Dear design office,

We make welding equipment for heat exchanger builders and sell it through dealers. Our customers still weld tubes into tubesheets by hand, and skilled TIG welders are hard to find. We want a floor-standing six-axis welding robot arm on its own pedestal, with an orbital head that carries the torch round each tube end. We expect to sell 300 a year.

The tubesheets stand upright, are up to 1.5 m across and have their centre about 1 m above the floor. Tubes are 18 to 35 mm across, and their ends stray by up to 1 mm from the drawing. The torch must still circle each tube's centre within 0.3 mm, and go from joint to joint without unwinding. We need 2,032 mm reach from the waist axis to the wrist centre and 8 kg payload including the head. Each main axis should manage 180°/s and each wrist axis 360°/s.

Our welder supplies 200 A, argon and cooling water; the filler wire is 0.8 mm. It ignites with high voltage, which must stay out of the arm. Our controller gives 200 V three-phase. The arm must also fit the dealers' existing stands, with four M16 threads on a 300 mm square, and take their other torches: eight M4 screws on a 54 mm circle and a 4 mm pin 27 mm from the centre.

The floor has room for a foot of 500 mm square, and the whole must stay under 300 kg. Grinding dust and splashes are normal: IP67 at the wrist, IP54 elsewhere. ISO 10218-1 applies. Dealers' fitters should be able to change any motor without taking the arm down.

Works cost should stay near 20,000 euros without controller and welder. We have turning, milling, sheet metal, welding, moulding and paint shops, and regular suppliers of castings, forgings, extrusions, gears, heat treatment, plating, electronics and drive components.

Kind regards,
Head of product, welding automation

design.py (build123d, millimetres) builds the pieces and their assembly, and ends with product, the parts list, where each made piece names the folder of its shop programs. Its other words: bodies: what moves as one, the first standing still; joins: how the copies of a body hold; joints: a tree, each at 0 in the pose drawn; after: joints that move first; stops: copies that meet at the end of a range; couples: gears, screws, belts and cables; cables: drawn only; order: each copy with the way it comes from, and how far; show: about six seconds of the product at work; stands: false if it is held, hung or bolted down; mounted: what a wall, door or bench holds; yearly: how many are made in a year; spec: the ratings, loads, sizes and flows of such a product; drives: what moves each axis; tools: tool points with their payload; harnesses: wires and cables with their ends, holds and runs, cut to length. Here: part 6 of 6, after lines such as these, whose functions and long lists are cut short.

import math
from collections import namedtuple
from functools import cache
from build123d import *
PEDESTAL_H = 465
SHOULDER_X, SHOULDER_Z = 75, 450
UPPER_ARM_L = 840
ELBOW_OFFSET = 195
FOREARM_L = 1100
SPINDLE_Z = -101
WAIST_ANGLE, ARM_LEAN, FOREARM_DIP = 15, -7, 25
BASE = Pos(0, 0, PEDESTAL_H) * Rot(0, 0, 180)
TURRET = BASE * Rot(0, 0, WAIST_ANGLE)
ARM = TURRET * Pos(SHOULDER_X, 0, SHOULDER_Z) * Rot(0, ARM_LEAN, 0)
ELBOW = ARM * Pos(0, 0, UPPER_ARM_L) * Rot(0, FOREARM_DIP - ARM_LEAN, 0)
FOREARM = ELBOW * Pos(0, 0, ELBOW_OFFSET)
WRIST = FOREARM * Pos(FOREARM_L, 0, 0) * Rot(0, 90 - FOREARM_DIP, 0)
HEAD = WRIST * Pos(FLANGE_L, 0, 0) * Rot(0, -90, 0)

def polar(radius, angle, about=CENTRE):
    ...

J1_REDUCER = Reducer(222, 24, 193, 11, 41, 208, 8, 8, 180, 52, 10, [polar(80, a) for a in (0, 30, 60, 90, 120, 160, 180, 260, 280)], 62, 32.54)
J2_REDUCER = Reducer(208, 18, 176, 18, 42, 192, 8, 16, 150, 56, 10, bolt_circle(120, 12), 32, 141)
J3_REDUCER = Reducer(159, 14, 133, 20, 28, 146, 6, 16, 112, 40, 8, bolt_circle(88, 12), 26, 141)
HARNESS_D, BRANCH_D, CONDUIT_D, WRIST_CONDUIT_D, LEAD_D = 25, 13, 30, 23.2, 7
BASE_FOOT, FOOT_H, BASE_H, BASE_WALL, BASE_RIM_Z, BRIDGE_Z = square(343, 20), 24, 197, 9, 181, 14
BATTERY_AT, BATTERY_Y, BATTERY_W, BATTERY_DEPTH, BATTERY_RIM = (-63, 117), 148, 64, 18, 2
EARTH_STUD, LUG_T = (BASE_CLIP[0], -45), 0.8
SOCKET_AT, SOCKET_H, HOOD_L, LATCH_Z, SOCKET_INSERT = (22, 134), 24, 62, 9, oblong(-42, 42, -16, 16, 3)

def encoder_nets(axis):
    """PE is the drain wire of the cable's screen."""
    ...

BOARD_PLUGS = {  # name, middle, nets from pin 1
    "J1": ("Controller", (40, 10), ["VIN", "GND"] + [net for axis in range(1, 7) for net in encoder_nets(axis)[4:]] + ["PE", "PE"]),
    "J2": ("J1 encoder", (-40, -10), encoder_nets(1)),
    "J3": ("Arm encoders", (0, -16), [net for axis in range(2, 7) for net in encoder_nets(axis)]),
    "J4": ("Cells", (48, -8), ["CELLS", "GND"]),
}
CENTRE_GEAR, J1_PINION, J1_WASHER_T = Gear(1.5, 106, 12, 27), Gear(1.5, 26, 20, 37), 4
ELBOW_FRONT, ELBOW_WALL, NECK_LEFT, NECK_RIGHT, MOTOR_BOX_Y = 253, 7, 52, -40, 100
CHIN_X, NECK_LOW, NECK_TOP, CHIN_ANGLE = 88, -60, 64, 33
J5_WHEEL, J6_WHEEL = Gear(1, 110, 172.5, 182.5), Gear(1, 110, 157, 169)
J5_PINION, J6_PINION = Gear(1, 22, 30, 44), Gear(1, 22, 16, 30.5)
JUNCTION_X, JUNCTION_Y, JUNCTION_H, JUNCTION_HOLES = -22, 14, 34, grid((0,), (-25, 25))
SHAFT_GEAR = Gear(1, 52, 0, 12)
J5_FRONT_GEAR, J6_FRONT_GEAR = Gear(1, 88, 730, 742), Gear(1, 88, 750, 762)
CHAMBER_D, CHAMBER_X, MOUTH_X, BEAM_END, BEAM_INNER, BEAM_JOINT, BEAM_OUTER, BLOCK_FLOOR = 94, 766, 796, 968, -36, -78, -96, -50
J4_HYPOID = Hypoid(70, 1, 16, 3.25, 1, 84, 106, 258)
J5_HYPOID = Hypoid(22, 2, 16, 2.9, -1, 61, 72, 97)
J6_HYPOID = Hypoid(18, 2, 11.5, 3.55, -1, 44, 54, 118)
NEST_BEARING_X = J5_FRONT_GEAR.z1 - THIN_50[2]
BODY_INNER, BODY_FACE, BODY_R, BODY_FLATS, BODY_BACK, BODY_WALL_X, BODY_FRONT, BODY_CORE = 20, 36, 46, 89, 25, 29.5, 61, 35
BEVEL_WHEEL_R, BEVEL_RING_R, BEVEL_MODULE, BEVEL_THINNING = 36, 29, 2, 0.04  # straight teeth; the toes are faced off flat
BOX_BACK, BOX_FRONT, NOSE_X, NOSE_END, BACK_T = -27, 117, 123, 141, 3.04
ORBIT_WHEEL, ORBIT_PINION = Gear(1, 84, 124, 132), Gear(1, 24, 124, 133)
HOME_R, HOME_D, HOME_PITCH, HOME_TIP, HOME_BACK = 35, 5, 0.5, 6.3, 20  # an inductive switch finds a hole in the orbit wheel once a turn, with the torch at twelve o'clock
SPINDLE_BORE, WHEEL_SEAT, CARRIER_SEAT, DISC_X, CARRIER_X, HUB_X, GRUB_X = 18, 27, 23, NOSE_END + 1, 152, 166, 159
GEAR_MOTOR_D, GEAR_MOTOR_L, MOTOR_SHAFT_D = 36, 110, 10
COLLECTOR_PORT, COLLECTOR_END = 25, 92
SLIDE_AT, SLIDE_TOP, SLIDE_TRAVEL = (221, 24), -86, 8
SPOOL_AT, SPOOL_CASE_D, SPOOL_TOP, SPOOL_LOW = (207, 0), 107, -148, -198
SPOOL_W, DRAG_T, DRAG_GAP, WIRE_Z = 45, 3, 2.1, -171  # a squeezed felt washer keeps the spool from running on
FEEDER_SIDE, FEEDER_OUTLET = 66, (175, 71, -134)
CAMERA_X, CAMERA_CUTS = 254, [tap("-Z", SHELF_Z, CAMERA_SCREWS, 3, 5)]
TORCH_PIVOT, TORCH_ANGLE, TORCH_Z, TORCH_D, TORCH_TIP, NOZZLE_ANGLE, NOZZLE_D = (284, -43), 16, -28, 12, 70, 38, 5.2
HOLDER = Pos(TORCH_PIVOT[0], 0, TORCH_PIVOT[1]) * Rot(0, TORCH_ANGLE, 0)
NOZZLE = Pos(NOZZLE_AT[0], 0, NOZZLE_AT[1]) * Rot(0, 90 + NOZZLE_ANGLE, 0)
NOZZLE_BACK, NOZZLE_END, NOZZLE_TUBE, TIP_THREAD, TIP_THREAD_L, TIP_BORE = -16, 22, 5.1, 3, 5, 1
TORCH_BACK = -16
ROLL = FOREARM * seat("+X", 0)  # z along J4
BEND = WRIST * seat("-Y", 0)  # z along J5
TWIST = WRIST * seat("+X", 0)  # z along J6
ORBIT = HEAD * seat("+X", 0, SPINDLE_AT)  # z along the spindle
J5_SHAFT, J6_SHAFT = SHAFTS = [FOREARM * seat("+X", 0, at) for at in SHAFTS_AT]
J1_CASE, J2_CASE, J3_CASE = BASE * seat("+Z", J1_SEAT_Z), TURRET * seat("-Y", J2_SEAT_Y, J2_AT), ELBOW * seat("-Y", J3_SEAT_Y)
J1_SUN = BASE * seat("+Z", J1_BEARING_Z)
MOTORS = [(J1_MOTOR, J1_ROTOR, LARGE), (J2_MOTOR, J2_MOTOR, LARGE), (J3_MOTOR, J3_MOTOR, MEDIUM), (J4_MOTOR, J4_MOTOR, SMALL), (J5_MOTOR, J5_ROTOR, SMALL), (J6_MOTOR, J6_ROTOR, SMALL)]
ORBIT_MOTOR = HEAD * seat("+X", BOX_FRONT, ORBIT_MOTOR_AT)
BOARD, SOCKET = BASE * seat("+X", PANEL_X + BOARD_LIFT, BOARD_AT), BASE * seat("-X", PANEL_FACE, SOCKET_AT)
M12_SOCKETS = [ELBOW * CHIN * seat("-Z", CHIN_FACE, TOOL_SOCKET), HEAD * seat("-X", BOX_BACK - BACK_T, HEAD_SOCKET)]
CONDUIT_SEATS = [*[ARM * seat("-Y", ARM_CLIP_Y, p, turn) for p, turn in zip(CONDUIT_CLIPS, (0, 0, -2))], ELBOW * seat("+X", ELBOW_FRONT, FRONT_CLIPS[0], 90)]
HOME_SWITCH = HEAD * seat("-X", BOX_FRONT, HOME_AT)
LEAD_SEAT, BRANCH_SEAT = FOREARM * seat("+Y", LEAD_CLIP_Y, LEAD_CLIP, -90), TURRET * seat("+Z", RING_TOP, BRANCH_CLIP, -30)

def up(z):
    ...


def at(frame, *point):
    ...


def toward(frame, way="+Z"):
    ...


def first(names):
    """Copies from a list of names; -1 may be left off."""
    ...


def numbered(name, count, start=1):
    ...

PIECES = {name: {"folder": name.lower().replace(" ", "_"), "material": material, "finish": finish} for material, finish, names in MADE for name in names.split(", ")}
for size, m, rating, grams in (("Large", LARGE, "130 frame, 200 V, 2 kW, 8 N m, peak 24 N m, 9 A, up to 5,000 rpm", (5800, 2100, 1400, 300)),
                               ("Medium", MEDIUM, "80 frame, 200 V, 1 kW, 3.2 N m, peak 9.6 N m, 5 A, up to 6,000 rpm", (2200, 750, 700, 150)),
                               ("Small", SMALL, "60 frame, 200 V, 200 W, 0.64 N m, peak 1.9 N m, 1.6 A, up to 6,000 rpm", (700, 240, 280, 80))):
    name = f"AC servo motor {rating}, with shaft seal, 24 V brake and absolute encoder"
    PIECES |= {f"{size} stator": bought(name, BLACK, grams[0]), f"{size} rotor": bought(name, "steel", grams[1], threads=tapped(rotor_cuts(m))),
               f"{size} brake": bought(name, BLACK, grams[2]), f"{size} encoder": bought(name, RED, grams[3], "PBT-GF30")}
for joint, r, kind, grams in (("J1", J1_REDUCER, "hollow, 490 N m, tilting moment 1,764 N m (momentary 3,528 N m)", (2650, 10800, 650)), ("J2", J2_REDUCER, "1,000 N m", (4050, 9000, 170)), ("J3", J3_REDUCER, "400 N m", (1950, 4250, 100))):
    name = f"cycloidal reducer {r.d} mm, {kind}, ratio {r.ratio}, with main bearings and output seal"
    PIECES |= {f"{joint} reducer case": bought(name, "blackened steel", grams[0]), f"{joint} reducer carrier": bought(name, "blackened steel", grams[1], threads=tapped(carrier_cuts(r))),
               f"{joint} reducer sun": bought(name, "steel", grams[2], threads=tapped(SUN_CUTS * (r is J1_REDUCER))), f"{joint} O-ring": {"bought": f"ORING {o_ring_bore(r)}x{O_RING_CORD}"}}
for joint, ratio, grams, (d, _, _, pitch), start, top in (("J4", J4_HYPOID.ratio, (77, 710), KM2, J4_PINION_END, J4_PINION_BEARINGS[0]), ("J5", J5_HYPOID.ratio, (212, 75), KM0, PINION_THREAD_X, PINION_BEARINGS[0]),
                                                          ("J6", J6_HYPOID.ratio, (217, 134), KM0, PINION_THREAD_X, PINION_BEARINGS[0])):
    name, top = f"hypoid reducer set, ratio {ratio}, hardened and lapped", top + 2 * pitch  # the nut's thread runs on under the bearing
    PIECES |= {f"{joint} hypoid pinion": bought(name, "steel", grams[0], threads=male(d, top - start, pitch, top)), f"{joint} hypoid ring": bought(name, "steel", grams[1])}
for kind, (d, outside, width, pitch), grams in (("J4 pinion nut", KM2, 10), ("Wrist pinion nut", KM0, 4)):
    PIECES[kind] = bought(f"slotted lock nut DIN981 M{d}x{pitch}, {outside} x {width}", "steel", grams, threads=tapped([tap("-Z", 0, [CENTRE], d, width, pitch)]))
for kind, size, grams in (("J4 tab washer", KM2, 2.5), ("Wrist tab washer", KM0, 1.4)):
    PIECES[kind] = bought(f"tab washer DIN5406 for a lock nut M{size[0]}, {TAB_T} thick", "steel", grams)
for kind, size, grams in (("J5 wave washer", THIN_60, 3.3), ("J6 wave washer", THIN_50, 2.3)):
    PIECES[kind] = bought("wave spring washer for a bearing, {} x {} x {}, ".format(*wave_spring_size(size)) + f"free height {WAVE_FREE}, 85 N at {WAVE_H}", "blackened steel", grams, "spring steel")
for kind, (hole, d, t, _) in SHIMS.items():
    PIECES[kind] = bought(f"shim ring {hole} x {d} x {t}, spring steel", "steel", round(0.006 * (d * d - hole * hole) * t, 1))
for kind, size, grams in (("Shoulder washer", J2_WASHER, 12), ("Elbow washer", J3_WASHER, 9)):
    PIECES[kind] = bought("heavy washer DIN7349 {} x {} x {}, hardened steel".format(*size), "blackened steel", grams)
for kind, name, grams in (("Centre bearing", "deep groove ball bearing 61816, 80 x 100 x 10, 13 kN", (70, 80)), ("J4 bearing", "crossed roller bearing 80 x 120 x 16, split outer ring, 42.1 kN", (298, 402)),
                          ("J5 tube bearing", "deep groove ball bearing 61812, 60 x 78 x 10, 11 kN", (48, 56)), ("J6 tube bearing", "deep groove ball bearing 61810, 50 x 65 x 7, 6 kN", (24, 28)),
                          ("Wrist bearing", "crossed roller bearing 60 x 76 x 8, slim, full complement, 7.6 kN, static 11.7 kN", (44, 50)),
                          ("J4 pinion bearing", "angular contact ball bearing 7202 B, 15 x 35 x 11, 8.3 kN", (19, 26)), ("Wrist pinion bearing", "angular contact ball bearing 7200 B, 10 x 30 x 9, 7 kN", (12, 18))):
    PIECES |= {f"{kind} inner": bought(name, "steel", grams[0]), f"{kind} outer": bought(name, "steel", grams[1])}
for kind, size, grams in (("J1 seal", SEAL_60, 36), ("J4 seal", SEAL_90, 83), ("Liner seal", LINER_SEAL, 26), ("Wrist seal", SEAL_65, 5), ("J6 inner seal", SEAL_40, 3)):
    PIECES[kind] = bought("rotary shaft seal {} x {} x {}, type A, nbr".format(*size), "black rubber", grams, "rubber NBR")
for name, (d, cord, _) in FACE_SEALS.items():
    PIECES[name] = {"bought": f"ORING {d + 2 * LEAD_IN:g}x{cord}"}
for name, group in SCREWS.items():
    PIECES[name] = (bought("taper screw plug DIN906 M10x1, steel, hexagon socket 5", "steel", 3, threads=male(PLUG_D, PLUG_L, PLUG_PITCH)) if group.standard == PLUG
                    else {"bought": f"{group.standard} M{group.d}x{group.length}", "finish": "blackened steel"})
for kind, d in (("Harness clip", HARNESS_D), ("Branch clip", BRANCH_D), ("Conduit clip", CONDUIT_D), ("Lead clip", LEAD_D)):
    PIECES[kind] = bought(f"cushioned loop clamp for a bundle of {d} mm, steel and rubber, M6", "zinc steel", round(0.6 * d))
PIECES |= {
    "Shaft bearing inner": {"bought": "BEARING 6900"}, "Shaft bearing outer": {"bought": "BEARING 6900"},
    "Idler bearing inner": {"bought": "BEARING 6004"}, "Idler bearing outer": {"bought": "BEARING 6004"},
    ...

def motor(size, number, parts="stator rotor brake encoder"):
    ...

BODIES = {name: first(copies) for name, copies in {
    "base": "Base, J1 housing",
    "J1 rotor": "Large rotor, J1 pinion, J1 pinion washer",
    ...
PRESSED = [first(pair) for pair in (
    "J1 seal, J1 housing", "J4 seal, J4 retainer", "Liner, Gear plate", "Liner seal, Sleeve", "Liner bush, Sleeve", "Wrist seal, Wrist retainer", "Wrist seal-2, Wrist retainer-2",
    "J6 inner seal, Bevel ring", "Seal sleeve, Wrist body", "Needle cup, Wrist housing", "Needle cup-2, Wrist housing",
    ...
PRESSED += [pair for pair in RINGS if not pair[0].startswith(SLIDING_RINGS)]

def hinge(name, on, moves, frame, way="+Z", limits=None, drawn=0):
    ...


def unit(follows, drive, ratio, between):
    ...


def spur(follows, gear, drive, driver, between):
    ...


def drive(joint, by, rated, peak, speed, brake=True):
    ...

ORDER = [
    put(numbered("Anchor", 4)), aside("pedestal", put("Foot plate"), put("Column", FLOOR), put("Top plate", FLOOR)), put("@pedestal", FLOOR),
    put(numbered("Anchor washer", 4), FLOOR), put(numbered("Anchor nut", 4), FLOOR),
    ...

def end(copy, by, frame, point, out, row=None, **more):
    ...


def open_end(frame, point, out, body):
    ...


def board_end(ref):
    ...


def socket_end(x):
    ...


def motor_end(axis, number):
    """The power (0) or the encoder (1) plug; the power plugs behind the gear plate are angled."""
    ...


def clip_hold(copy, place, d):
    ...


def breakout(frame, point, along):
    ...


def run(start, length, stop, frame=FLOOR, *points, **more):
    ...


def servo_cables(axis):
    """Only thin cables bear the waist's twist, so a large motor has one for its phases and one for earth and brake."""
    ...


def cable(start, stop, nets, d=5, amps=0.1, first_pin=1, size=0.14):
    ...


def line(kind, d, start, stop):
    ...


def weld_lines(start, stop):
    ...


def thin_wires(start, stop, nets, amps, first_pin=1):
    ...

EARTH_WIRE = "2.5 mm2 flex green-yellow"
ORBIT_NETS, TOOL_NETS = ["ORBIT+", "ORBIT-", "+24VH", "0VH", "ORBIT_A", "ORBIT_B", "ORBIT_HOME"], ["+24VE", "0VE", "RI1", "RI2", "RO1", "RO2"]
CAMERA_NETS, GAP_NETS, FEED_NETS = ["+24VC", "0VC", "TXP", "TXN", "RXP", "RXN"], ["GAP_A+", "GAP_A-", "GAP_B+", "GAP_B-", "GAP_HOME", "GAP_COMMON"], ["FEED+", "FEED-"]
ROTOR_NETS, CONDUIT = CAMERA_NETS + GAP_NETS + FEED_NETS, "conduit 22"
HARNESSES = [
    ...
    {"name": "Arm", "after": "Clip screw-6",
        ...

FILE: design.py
     "runs": [run("socket", 205, "c1", BASE, (-135, 26, 118), (-108, 58, 48), cover="ties"), run("board", 170, "c1", BASE, (-130, 6, 56), (-104, 56, 34)), run("air in", 240, "c1", BASE, (-130, -40, 125), (-112, 40, 56)),
              run("c1", 550, "c2", BASE, (-6, 52, 36), (10, 10, 70), (4, -6, 130), (0, 0, 200), (0, 8, 295), (-4, -22, 343), cover="sleeve"),
              run("c2", 195, "branch", TURRET, (-44, -120, 339), (-80, -136, 337), (-118, -114, 336), (-126, -72, 336), cover="sleeve"), run("branch", 130, "shoulder", TURRET, (-92, 0, 341), (-62, 4, 358), cover="sleeve"),
              run("shoulder", 150, "m2", TURRET, (40, -16, 366), (84, 4, 370)), run("shoulder", 145, "e2", TURRET, (32, -10, 376), (66, 28, 378)),
              run("c3", 110, "arm", ARM, (-2, -160, 285), (-16, -156, 300), (-29, -152, 288)),
              run("c2", 465, "c3", TURRET, (-25, -160, 350), (15, -205, 420), (45, -190, 530), cover="sleeve"), run("c3", 202, "c4", cover="sleeve"), run("c4", 201, "c5", cover="sleeve"),
              run("c5", 610, "c6", ELBOW, (30, -170, -80), (40, -180, 10), (130, -170, 60), (230, -110, 84), cover="sleeve"), run("c6", 69, "neck", ELBOW, (257, 2, 88), cover="sleeve"),
              run("neck", 105, "air out", ELBOW, (198, 26, 78), (186, 16, 52)), run("neck", 135, "tool", ELBOW, (182, 28, 70), (158, 16, 36)),
              run("neck", 255, "m3", ELBOW, (165, 32, 52), (100, 16, 4), (60, 22, -8)), run("neck", 245, "e3", ELBOW, (165, 32, 58), (100, 16, 22), (58, 30, 12)),
              run("neck", 115, "m4", ELBOW, (208, 46, 94), (200, 84, 116)), run("neck", 140, "e4", ELBOW, (196, 50, 92), (184, 88, 116)),
              *[run("neck", length, name, ELBOW, (180, y * 0.3 + 16, 60), (145, y * 0.7, 36), (112, y, 42)) for name, y, length in (("m5", 36, 180), ("m6", -22, 200))],
              *[run("neck", length, name, ELBOW, (175, y * 0.3 + 10, 56), (135, y * 0.3, 60), (122, y * 0.7, 90)) for name, y, length in (("e5", 20, 175), ("e6", -42, 185))]],
     "wires": [["PE", "socket.74", "arm.1", EARTH_WIRE]],
     "cables": [one for axis in range(2, 7) for one in servo_cables(axis)] + [cable("board", f"e{axis}", encoder_nets(axis), first_pin=6 * axis - 11) for axis in range(2, 7)]
     + [cable("socket", "tool", TOOL_NETS, amps=0.7, first_pin=37), line("PU hose 6x4", 6, "air in", "air out")]},
    {"name": "J1 power", "after": "Housing screw-8", "ends": {"socket": socket_end(16), "m1": motor_end(1, 0)},
     "runs": [run("socket", 390, "m1", BASE, (-115, 20, 128), (-55, -65, 128), (40, -84, 150), (100, -84, 158))], "cables": servo_cables(1)},
    {"name": "Earth", "after": "Housing screw-8", "ends": {"socket": socket_end(-36), "stud": end("Earth stud", "ring M6", BASE, (*EARTH_STUD, BRIDGE_Z), "-X", "+Z")},
     "runs": [run("socket", 200, "stud", BASE, (-125, -22, 122), (-125, -50, 70), (-115, -48, 24))], "wires": [["PE", "socket.73", "stud.1", EARTH_WIRE]]},
    {"name": "J1 encoder", "after": "Housing screw-8", "ends": {"board": board_end("J2"), "e1": motor_end(1, 1)},
     "runs": [run("board", 325, "e1", BASE, (-110, -60, 75), (-20, -100, 125), (66, -84, 134))], "cables": [cable("board", "e1", encoder_nets(1))]},
    {"name": "Encoder link", "after": "Board screw-4", "ends": {"socket": socket_end(30), "board": board_end("J1")},
     "runs": [run("socket", 190, "board", BASE, (-135, 52, 136), (-112, 48, 110), (-135, 42, 84))], "cables": [cable("socket", "board", BOARD_PLUGS["J1"][2], 6.5, 0.15, 43)]},
    {"name": "Cells", "after": "Battery screw-2", "ends": {"cells": end("Battery box", "lead", BASE, (BATTERY_AT[0], BATTERY_Y - BATTERY_DEPTH, BATTERY_AT[1]), "-Y"), "board": board_end("J4")},
     "runs": [run("cells", 180, "board", BASE, (-66, 90, 100), (-110, 60, 66))], "wires": thin_wires("cells", "board", BOARD_PLUGS["J4"][2], 0.01)},
    {"name": "Connection cable", "ends": {"hood": end("Panel socket", "heavy-duty", SOCKET, (0, 0, SOCKET_H + HOOD_L + 20), "+Z", drawn="Hood-1"), "controller": open_end(BASE, (-620, SOCKET_AT[0], 10 - PEDESTAL_H), "+X", "base")},
     "runs": [run("hood", 840, "controller", BASE, *[(x, SOCKET_AT[0], z) for x, z in ((-375, 98), (-406, 15), (-386, -75), (-357, -170), (-370, -340), (-470, -445))], cover="ties")],
     "cables": [line("screened motor and brake cable, 600 V, 2.5 mm2 to J1, J2 and J3", 16, "hood", "controller") | {"amps": 9},
                line("screened encoder and tool signal cable, ten twisted pairs", 8, "hood", "controller") | {"amps": 0.7}]},
    {"name": "Process", "after": "Spacer screw-4",
     "ends": {"welder": open_end(BASE, (-420, -350, 400), "+Z", "base"), "junction": end("Junction", "screw", ELBOW, (JUNCTION_X + 18, JUNCTION_Y, NECK_TOP + 15), "+X", pitch=0),
              "head": end("Signal socket-2", "M12 8", M12_SOCKETS[1], (0, 0, 14), "+Z", exit=toward(HEAD, "-Z"))},
     "holds": {**{f"c{k}": clip_hold(f"Conduit clip-{k}", place, CONDUIT_D) for k, place in enumerate(CONDUIT_SEATS, 1)}, "sleeve": clip_hold("Lead clip-1", LEAD_SEAT, LEAD_D)},
     "runs": [run("welder", 1720, "c1", BASE, (-430, -350, 560), (-370, -370, 670), (-260, -420, 650), (-150, -490, 520), (-70, -510, 330), (-10, -380, 180), (20, -220, 330), cover=CONDUIT),
              run("c1", 141, "c2", cover=CONDUIT), run("c2", 201, "c3", cover=CONDUIT),
              run("c3", 735, "c4", ELBOW, (10, -185, -110), (15, -205, -20), (120, -195, 15), (235, -125, 35), cover=CONDUIT),
              run("c4", 355, "junction", ELBOW, (270, 8, 54), (245, 26, 68), (190, 0, 52), (130, 2, 46), (85, 8, 64), (45, 14, 79), cover="braid"),
              run("c4", 600, "sleeve", FOREARM, (299, 5, -138), (423, 45, -88), (534, 70, -43), (617, 72, -13)),
              run("sleeve", 865, "head", HEAD, (-335, -20, 195), (-305, -10, 87), (-276, -5, -25), (-242, 0, -148), (-192, 0, -217), (-123, 0, -245), (-76, 0, -223))],
     "cables": weld_lines("welder", "junction") + [cable("welder", "junction", ROTOR_NETS, 6, 0.6), cable("welder", "head", ORBIT_NETS, LEAD_D, 1.5, len(ROTOR_NETS) + 1, 0.34)]},
    {"name": "Wrist conduit", "after": "Spacer screw-4",
     "ends": {"junction": end("Junction", "screw", ELBOW, (JUNCTION_X, JUNCTION_Y, NECK_TOP + JUNCTION_H), "+Z", pitch=0), "collector": end("Collector stator", "lead", ORBIT, (0, COLLECTOR_PORT, 0), "+Y", pitch=0)},
     "holds": {"flange": {"by": "Conduit bushing-1", "at": at(HEAD, 0, 0, -17), "along": toward(HEAD)}},
     "runs": [run("junction", 1304, "flange", FOREARM, (6, 8, -28), (80, 0, 0), (140, 0, 0), (470, 0, 0), (800, 0, 0), (940, 0, 12), (1040, 0, 14), (1105, 0, -22), cover="conduit 17"), run("flange", 59, "collector", cover="sleeve")],
     "cables": weld_lines("junction", "collector") + [cable("junction", "collector", ROTOR_NETS, 6, 0.6)]},
    {"name": "Orbit motor", "after": "Front plate screw-6",
     "ends": {"socket": end("Signal socket-2", "solder", M12_SOCKETS[1], (0, 0, -12), "-Z", pitch=1.5), "motor": end("Orbit motor", "lead", ORBIT_MOTOR, (12.7, 12.7, 8 - GEAR_MOTOR_L), (1, 1, 0)),
              "home": end("Home switch", "lead", HOME_SWITCH, (0, 0, HOME_BACK), "+Z", pitch=0)},
     "runs": [run("socket", 120, "motor", HEAD, (-4, 6, -150), (-8, 26, -124), (6, 34, -114)), run("socket", 185, "home", HEAD, (-6, 8, -152), (-12, 28, -122), (8, 38, -100), (60, 38, -101))],
     "wires": thin_wires("socket", "motor", ORBIT_NETS[:6], 1.5) + [[ORBIT_NETS[pin - 1], f"socket.{pin}", f"home.{k}", f"AWG26 flex {colour}", 0.02] for k, (pin, colour) in enumerate(((3, "brown"), (4, "blue"), (7, "black")), 1)]},
    {"name": "Torch", "after": "Carrier grub-1",
     "ends": {"collector": end("Collector rotor", "lead", ORBIT, (0, 0, COLLECTOR_END), "+Z", pitch=0), "torch": end("Torch", "fitting", HEAD * HOLDER, (TORCH_BACK, 0, TORCH_Z), "-X"),
              "camera": end("Camera", "JST GH 6", HEAD, (CAMERA_X, -4, SPINDLE_Z), "-X"), "slide": end("Gap slide", "JST PH 6", HEAD, (188, SLIDE_AT[1], -88), "+Z"),
              "feeder": end("Wire feeder", "JST PH 2", HEAD, (186, 54, -114), "+Z")},
     "holds": {"hub": breakout(ORBIT, (0, 0, HUB_X), "+Z")},
     "runs": [run("collector", 74, "hub"), run("hub", 135, "torch", HEAD, (200, -8, -86), (230, -6, -62)), run("hub", 90, "camera"),
              run("hub", 80, "slide", HEAD, (184, 2, -90), (188, 10, -68)), run("hub", 110, "feeder", HEAD, (178, 3, -90), (176, 22, -72), (184, 48, -82))],
     "wires": thin_wires("collector", "slide", GAP_NETS, 0.6, 7) + thin_wires("collector", "feeder", FEED_NETS, 0.5, 13),
     "cables": weld_lines("collector", "torch") + [cable("collector", "camera", CAMERA_NETS, 4.5)]},
]
WIRE_GUIDE = {"d": 4, "finish": "#e8d0e0 plastic", "through": [
    ["spindle", at(HEAD, *FEEDER_OUTLET), toward(HEAD, (0.3, 0, 1))], ["spindle", at(HEAD, 258, 36, -2), toward(HEAD, (1, -0.4, 0))],
    ["torch", at(HEAD * HOLDER * NOZZLE, 0, 0, NOZZLE_BACK), toward(HEAD * HOLDER * NOZZLE)]]}
FILLER_WIRE = {"d": 0.8, "finish": "steel", "through": [  # from the spool through the case's window to the feeder
    ["spindle", at(HEAD, *polar(42.5, 54, SPOOL_AT), WIRE_Z), toward(HEAD, (*polar(1, 144), 0))], ["spindle", at(HEAD, *polar(56, 94.5, SPOOL_AT), WIRE_Z), toward(HEAD, (*polar(1, 144), 0))],
    ["spindle", at(HEAD, *FEEDER_OUTLET[:2], FEEDER_OUTLET[2] - 10), toward(HEAD)]]}


def aim(forward, left, rise):
    """The joints that shift the head by so much from where it is drawn and keep it square to the tubesheet."""
    x, y, z = (BASE.inverse() * WRIST).position + Vector(*polar(forward, WAIST_ANGLE)) + Vector(*polar(left, WAIST_ANGLE + 90), rise)
    out, high, slant = math.hypot(x, y) - SHOULDER_X, z - SHOULDER_Z, math.hypot(FOREARM_L, ELBOW_OFFSET)
    span = math.hypot(out, high)
    lean = math.atan2(out, high) - math.acos((UPPER_ARM_L ** 2 + span ** 2 - slant ** 2) / (2 * UPPER_ARM_L * span))
    dip = math.degrees(math.atan2(UPPER_ARM_L * math.cos(lean) - high, out - UPPER_ARM_L * math.sin(lean)) + math.atan2(ELBOW_OFFSET, FOREARM_L)) - FOREARM_DIP
    waist, lean = math.degrees(math.atan2(y, x)) - WAIST_ANGLE, math.degrees(lean) - ARM_LEAN
    return {name: round(angle, 2) for name, angle in dict(J1=waist, J2=lean, J3=lean - dip, J4=0, J5=-dip, J6=waist).items()}


product = {
    "name": "Six-axis welding robot with orbital tubesheet head",
    "yearly": 300,
    "pieces": PIECES,
    "bodies": BODIES,
    "joins": [[*pair, "press"] for pair in PRESSED] + [[*first(pair), how] for pair, how in (
        ("Column, Foot plate", "weld"), ("Top plate, Column", "weld"), ("Rating plate, Base", "glue"), ("Serial plate, Base", "glue"), ("Seam band, Forearm tube", "glue"),
        ("Core plug, Upper arm", "snap"), ("Port grommet, Head housing", "snap"), ("Torch carrier, Spindle", "clamp"))],
    "joints": [
        hinge("J1", "base", "turret", J1_CASE, "+Z", (-170, 170), WAIST_ANGLE),
        hinge("J2", "turret", "upper arm", J2_CASE, "-Z", (-90, 145), ARM_LEAN),  # further forward the arm meets the base
        hinge("J3", "upper arm", "elbow", J3_CASE, "+Z", (-85, 222), ARM_LEAN - FOREARM_DIP),
        hinge("J4", "elbow", "forearm", ROLL * up(ELBOW_FRONT), "+Z", (-190, 190)),
        hinge("J5", "forearm", "wrist", BEND, "-Z", (-140, 140), 90 - FOREARM_DIP) | {"after": {"J6": -115}},  # the long head is turned away from the side beam before the wrist folds right up
        hinge("J6", "wrist", "head", TWIST * up(BODY_FRONT), "+Z", (-270, 270)) | {"after": {"J5": FOREARM_DIP - 90}},  # and it goes right round with the wrist straight
        hinge("orbit", "head", "spindle", ORBIT * up(NOSE_X)),
        {"name": "gap", "type": "slide", "on": "spindle", "moves": "torch", "at": at(HEAD, *SLIDE_AT, SPINDLE_Z), "axis": toward(ORBIT), "range": [-SLIDE_TRAVEL, SLIDE_TRAVEL]},
        hinge("J1 sun", "base", "J1 sun", J1_SUN),
        *[hinge(f"J{k} rotor", on, f"J{k} rotor", rotor) for k, (on, (_, rotor, _)) in enumerate(zip(["base", "turret"] + ["elbow"] * 4, MOTORS), 1)],
        *[hinge(f"J{k} tube", "forearm", f"J{k} tube", ROLL * up(NEST_BEARING_X)) for k in (5, 6)],
        *[hinge(f"J{k} shaft", "forearm", f"J{k} shaft", shaft * up(BEAM_END)) for k, shaft in enumerate(SHAFTS, 5)],
        hinge("idler", "wrist", "idler", BEND * up(BODY_FACE), "-Z"),
        hinge("orbit rotor", "head", "orbit rotor", ORBIT_MOTOR),
    ],
    "stops": [{"joint": "gap", "at": end, "between": first("Gap carriage, Gap slide")} for end in (-SLIDE_TRAVEL, SLIDE_TRAVEL)],
    # The wrist is coupled: the J5 and J6 rotors also turn -5 times J4, and the J6 shaft also turns with J5. The controller adds these shares; each couple here follows one joint
    "couples": [
        unit("J1 sun", "J1", J1_REDUCER.ratio, "J1 reducer sun, J1 reducer carrier"),
        spur("J1 rotor", J1_PINION, "J1 sun", CENTRE_GEAR, "J1 pinion, Centre gear"),
        unit("J2 rotor", "J2", -J2_REDUCER.ratio, "J2 reducer sun, J2 reducer carrier"),
        unit("J3 rotor", "J3", -J3_REDUCER.ratio, "J3 reducer sun, J3 reducer carrier"),
        unit("J4 rotor", "J4", J4_HYPOID.ratio, "J4 hypoid pinion, J4 hypoid ring"),
        unit("J5 shaft", "J5", J5_HYPOID.ratio, "J5 hypoid pinion, J5 hypoid ring"),
        spur("J5 tube", J5_FRONT_GEAR, "J5 shaft", SHAFT_GEAR, "J5 front gear, Shaft gear"),
        spur("J5 rotor", J5_PINION, "J5 tube", J5_WHEEL, "J5 pinion, J5 wheel"),
        unit("idler", "J6", BEVEL_RING_R / BEVEL_WHEEL_R, "Bevel wheel, Bevel ring"),
        unit("J6 shaft", "idler", -J6_HYPOID.ratio, "J6 hypoid pinion, J6 hypoid ring"),
        spur("J6 tube", J6_FRONT_GEAR, "J6 shaft", SHAFT_GEAR, "J6 front gear, Shaft gear-2"),
        spur("J6 rotor", J6_PINION, "J6 tube", J6_WHEEL, "J6 pinion, J6 wheel"),
        spur("orbit rotor", ORBIT_PINION, "orbit", ORBIT_WHEEL, "Orbit pinion, Orbit wheel"),
    ],
    "drives": [
        drive("J1", motor("Large", 1, "stator rotor"), 490, 1225, 210),
        drive("J2", motor("Large", 2, "stator rotor"), 950, 2500, 210),
        drive("J3", motor("Medium", 1, "stator rotor"), 380, 1000, 220),
        drive("J4", motor("Small", 1, "stator rotor"), 26, 78, 430),
        drive("J5", motor("Small", 2, "stator rotor"), 28, 84, 450) | {"with": "J4"},
        drive("J6", motor("Small", 3, "stator rotor"), 17, 51, 720) | {"with": "J5"},  # and with J4
        drive("orbit", "Orbit motor, Orbit motor shaft", 9.5, 19, 100, False),
        drive("gap", "Gap slide, Gap carriage", 60, 80, 20, False),  # its lead screw locks itself
    ],
    "tools": [{"on": "Flange-1", "at": at(HEAD), "payload_kg": 8}],
    "order": ORDER,
    "harnesses": HARNESSES,
    "cables": [WIRE_GUIDE, FILLER_WIRE],
    "show": [
        {"move": {"orbit": 360}, "seconds": 1.6, "steady": True},
        {"move": aim(-120, 0, 0) | {"gap": -SLIDE_TRAVEL}, "seconds": 0.5},
        {"move": {"J1": 45, "J2": -18, "J3": 14, "J4": 70, "J5": -35, "J6": -110}, "seconds": 1.2},
        {"move": aim(-120, -260, -380), "seconds": 1.3},
        {"move": aim(0, -260, -380) | {"gap": 0}, "seconds": 0.5},
        {"move": {"orbit": 720}, "seconds": 1.6, "steady": True},
    ],
    "stands": False,
    "mounted": first("Foot plate, " + numbered("Anchor", 4)),
    "spec": {"grams": 265000, "volts": 200, "watts": 1000},
}
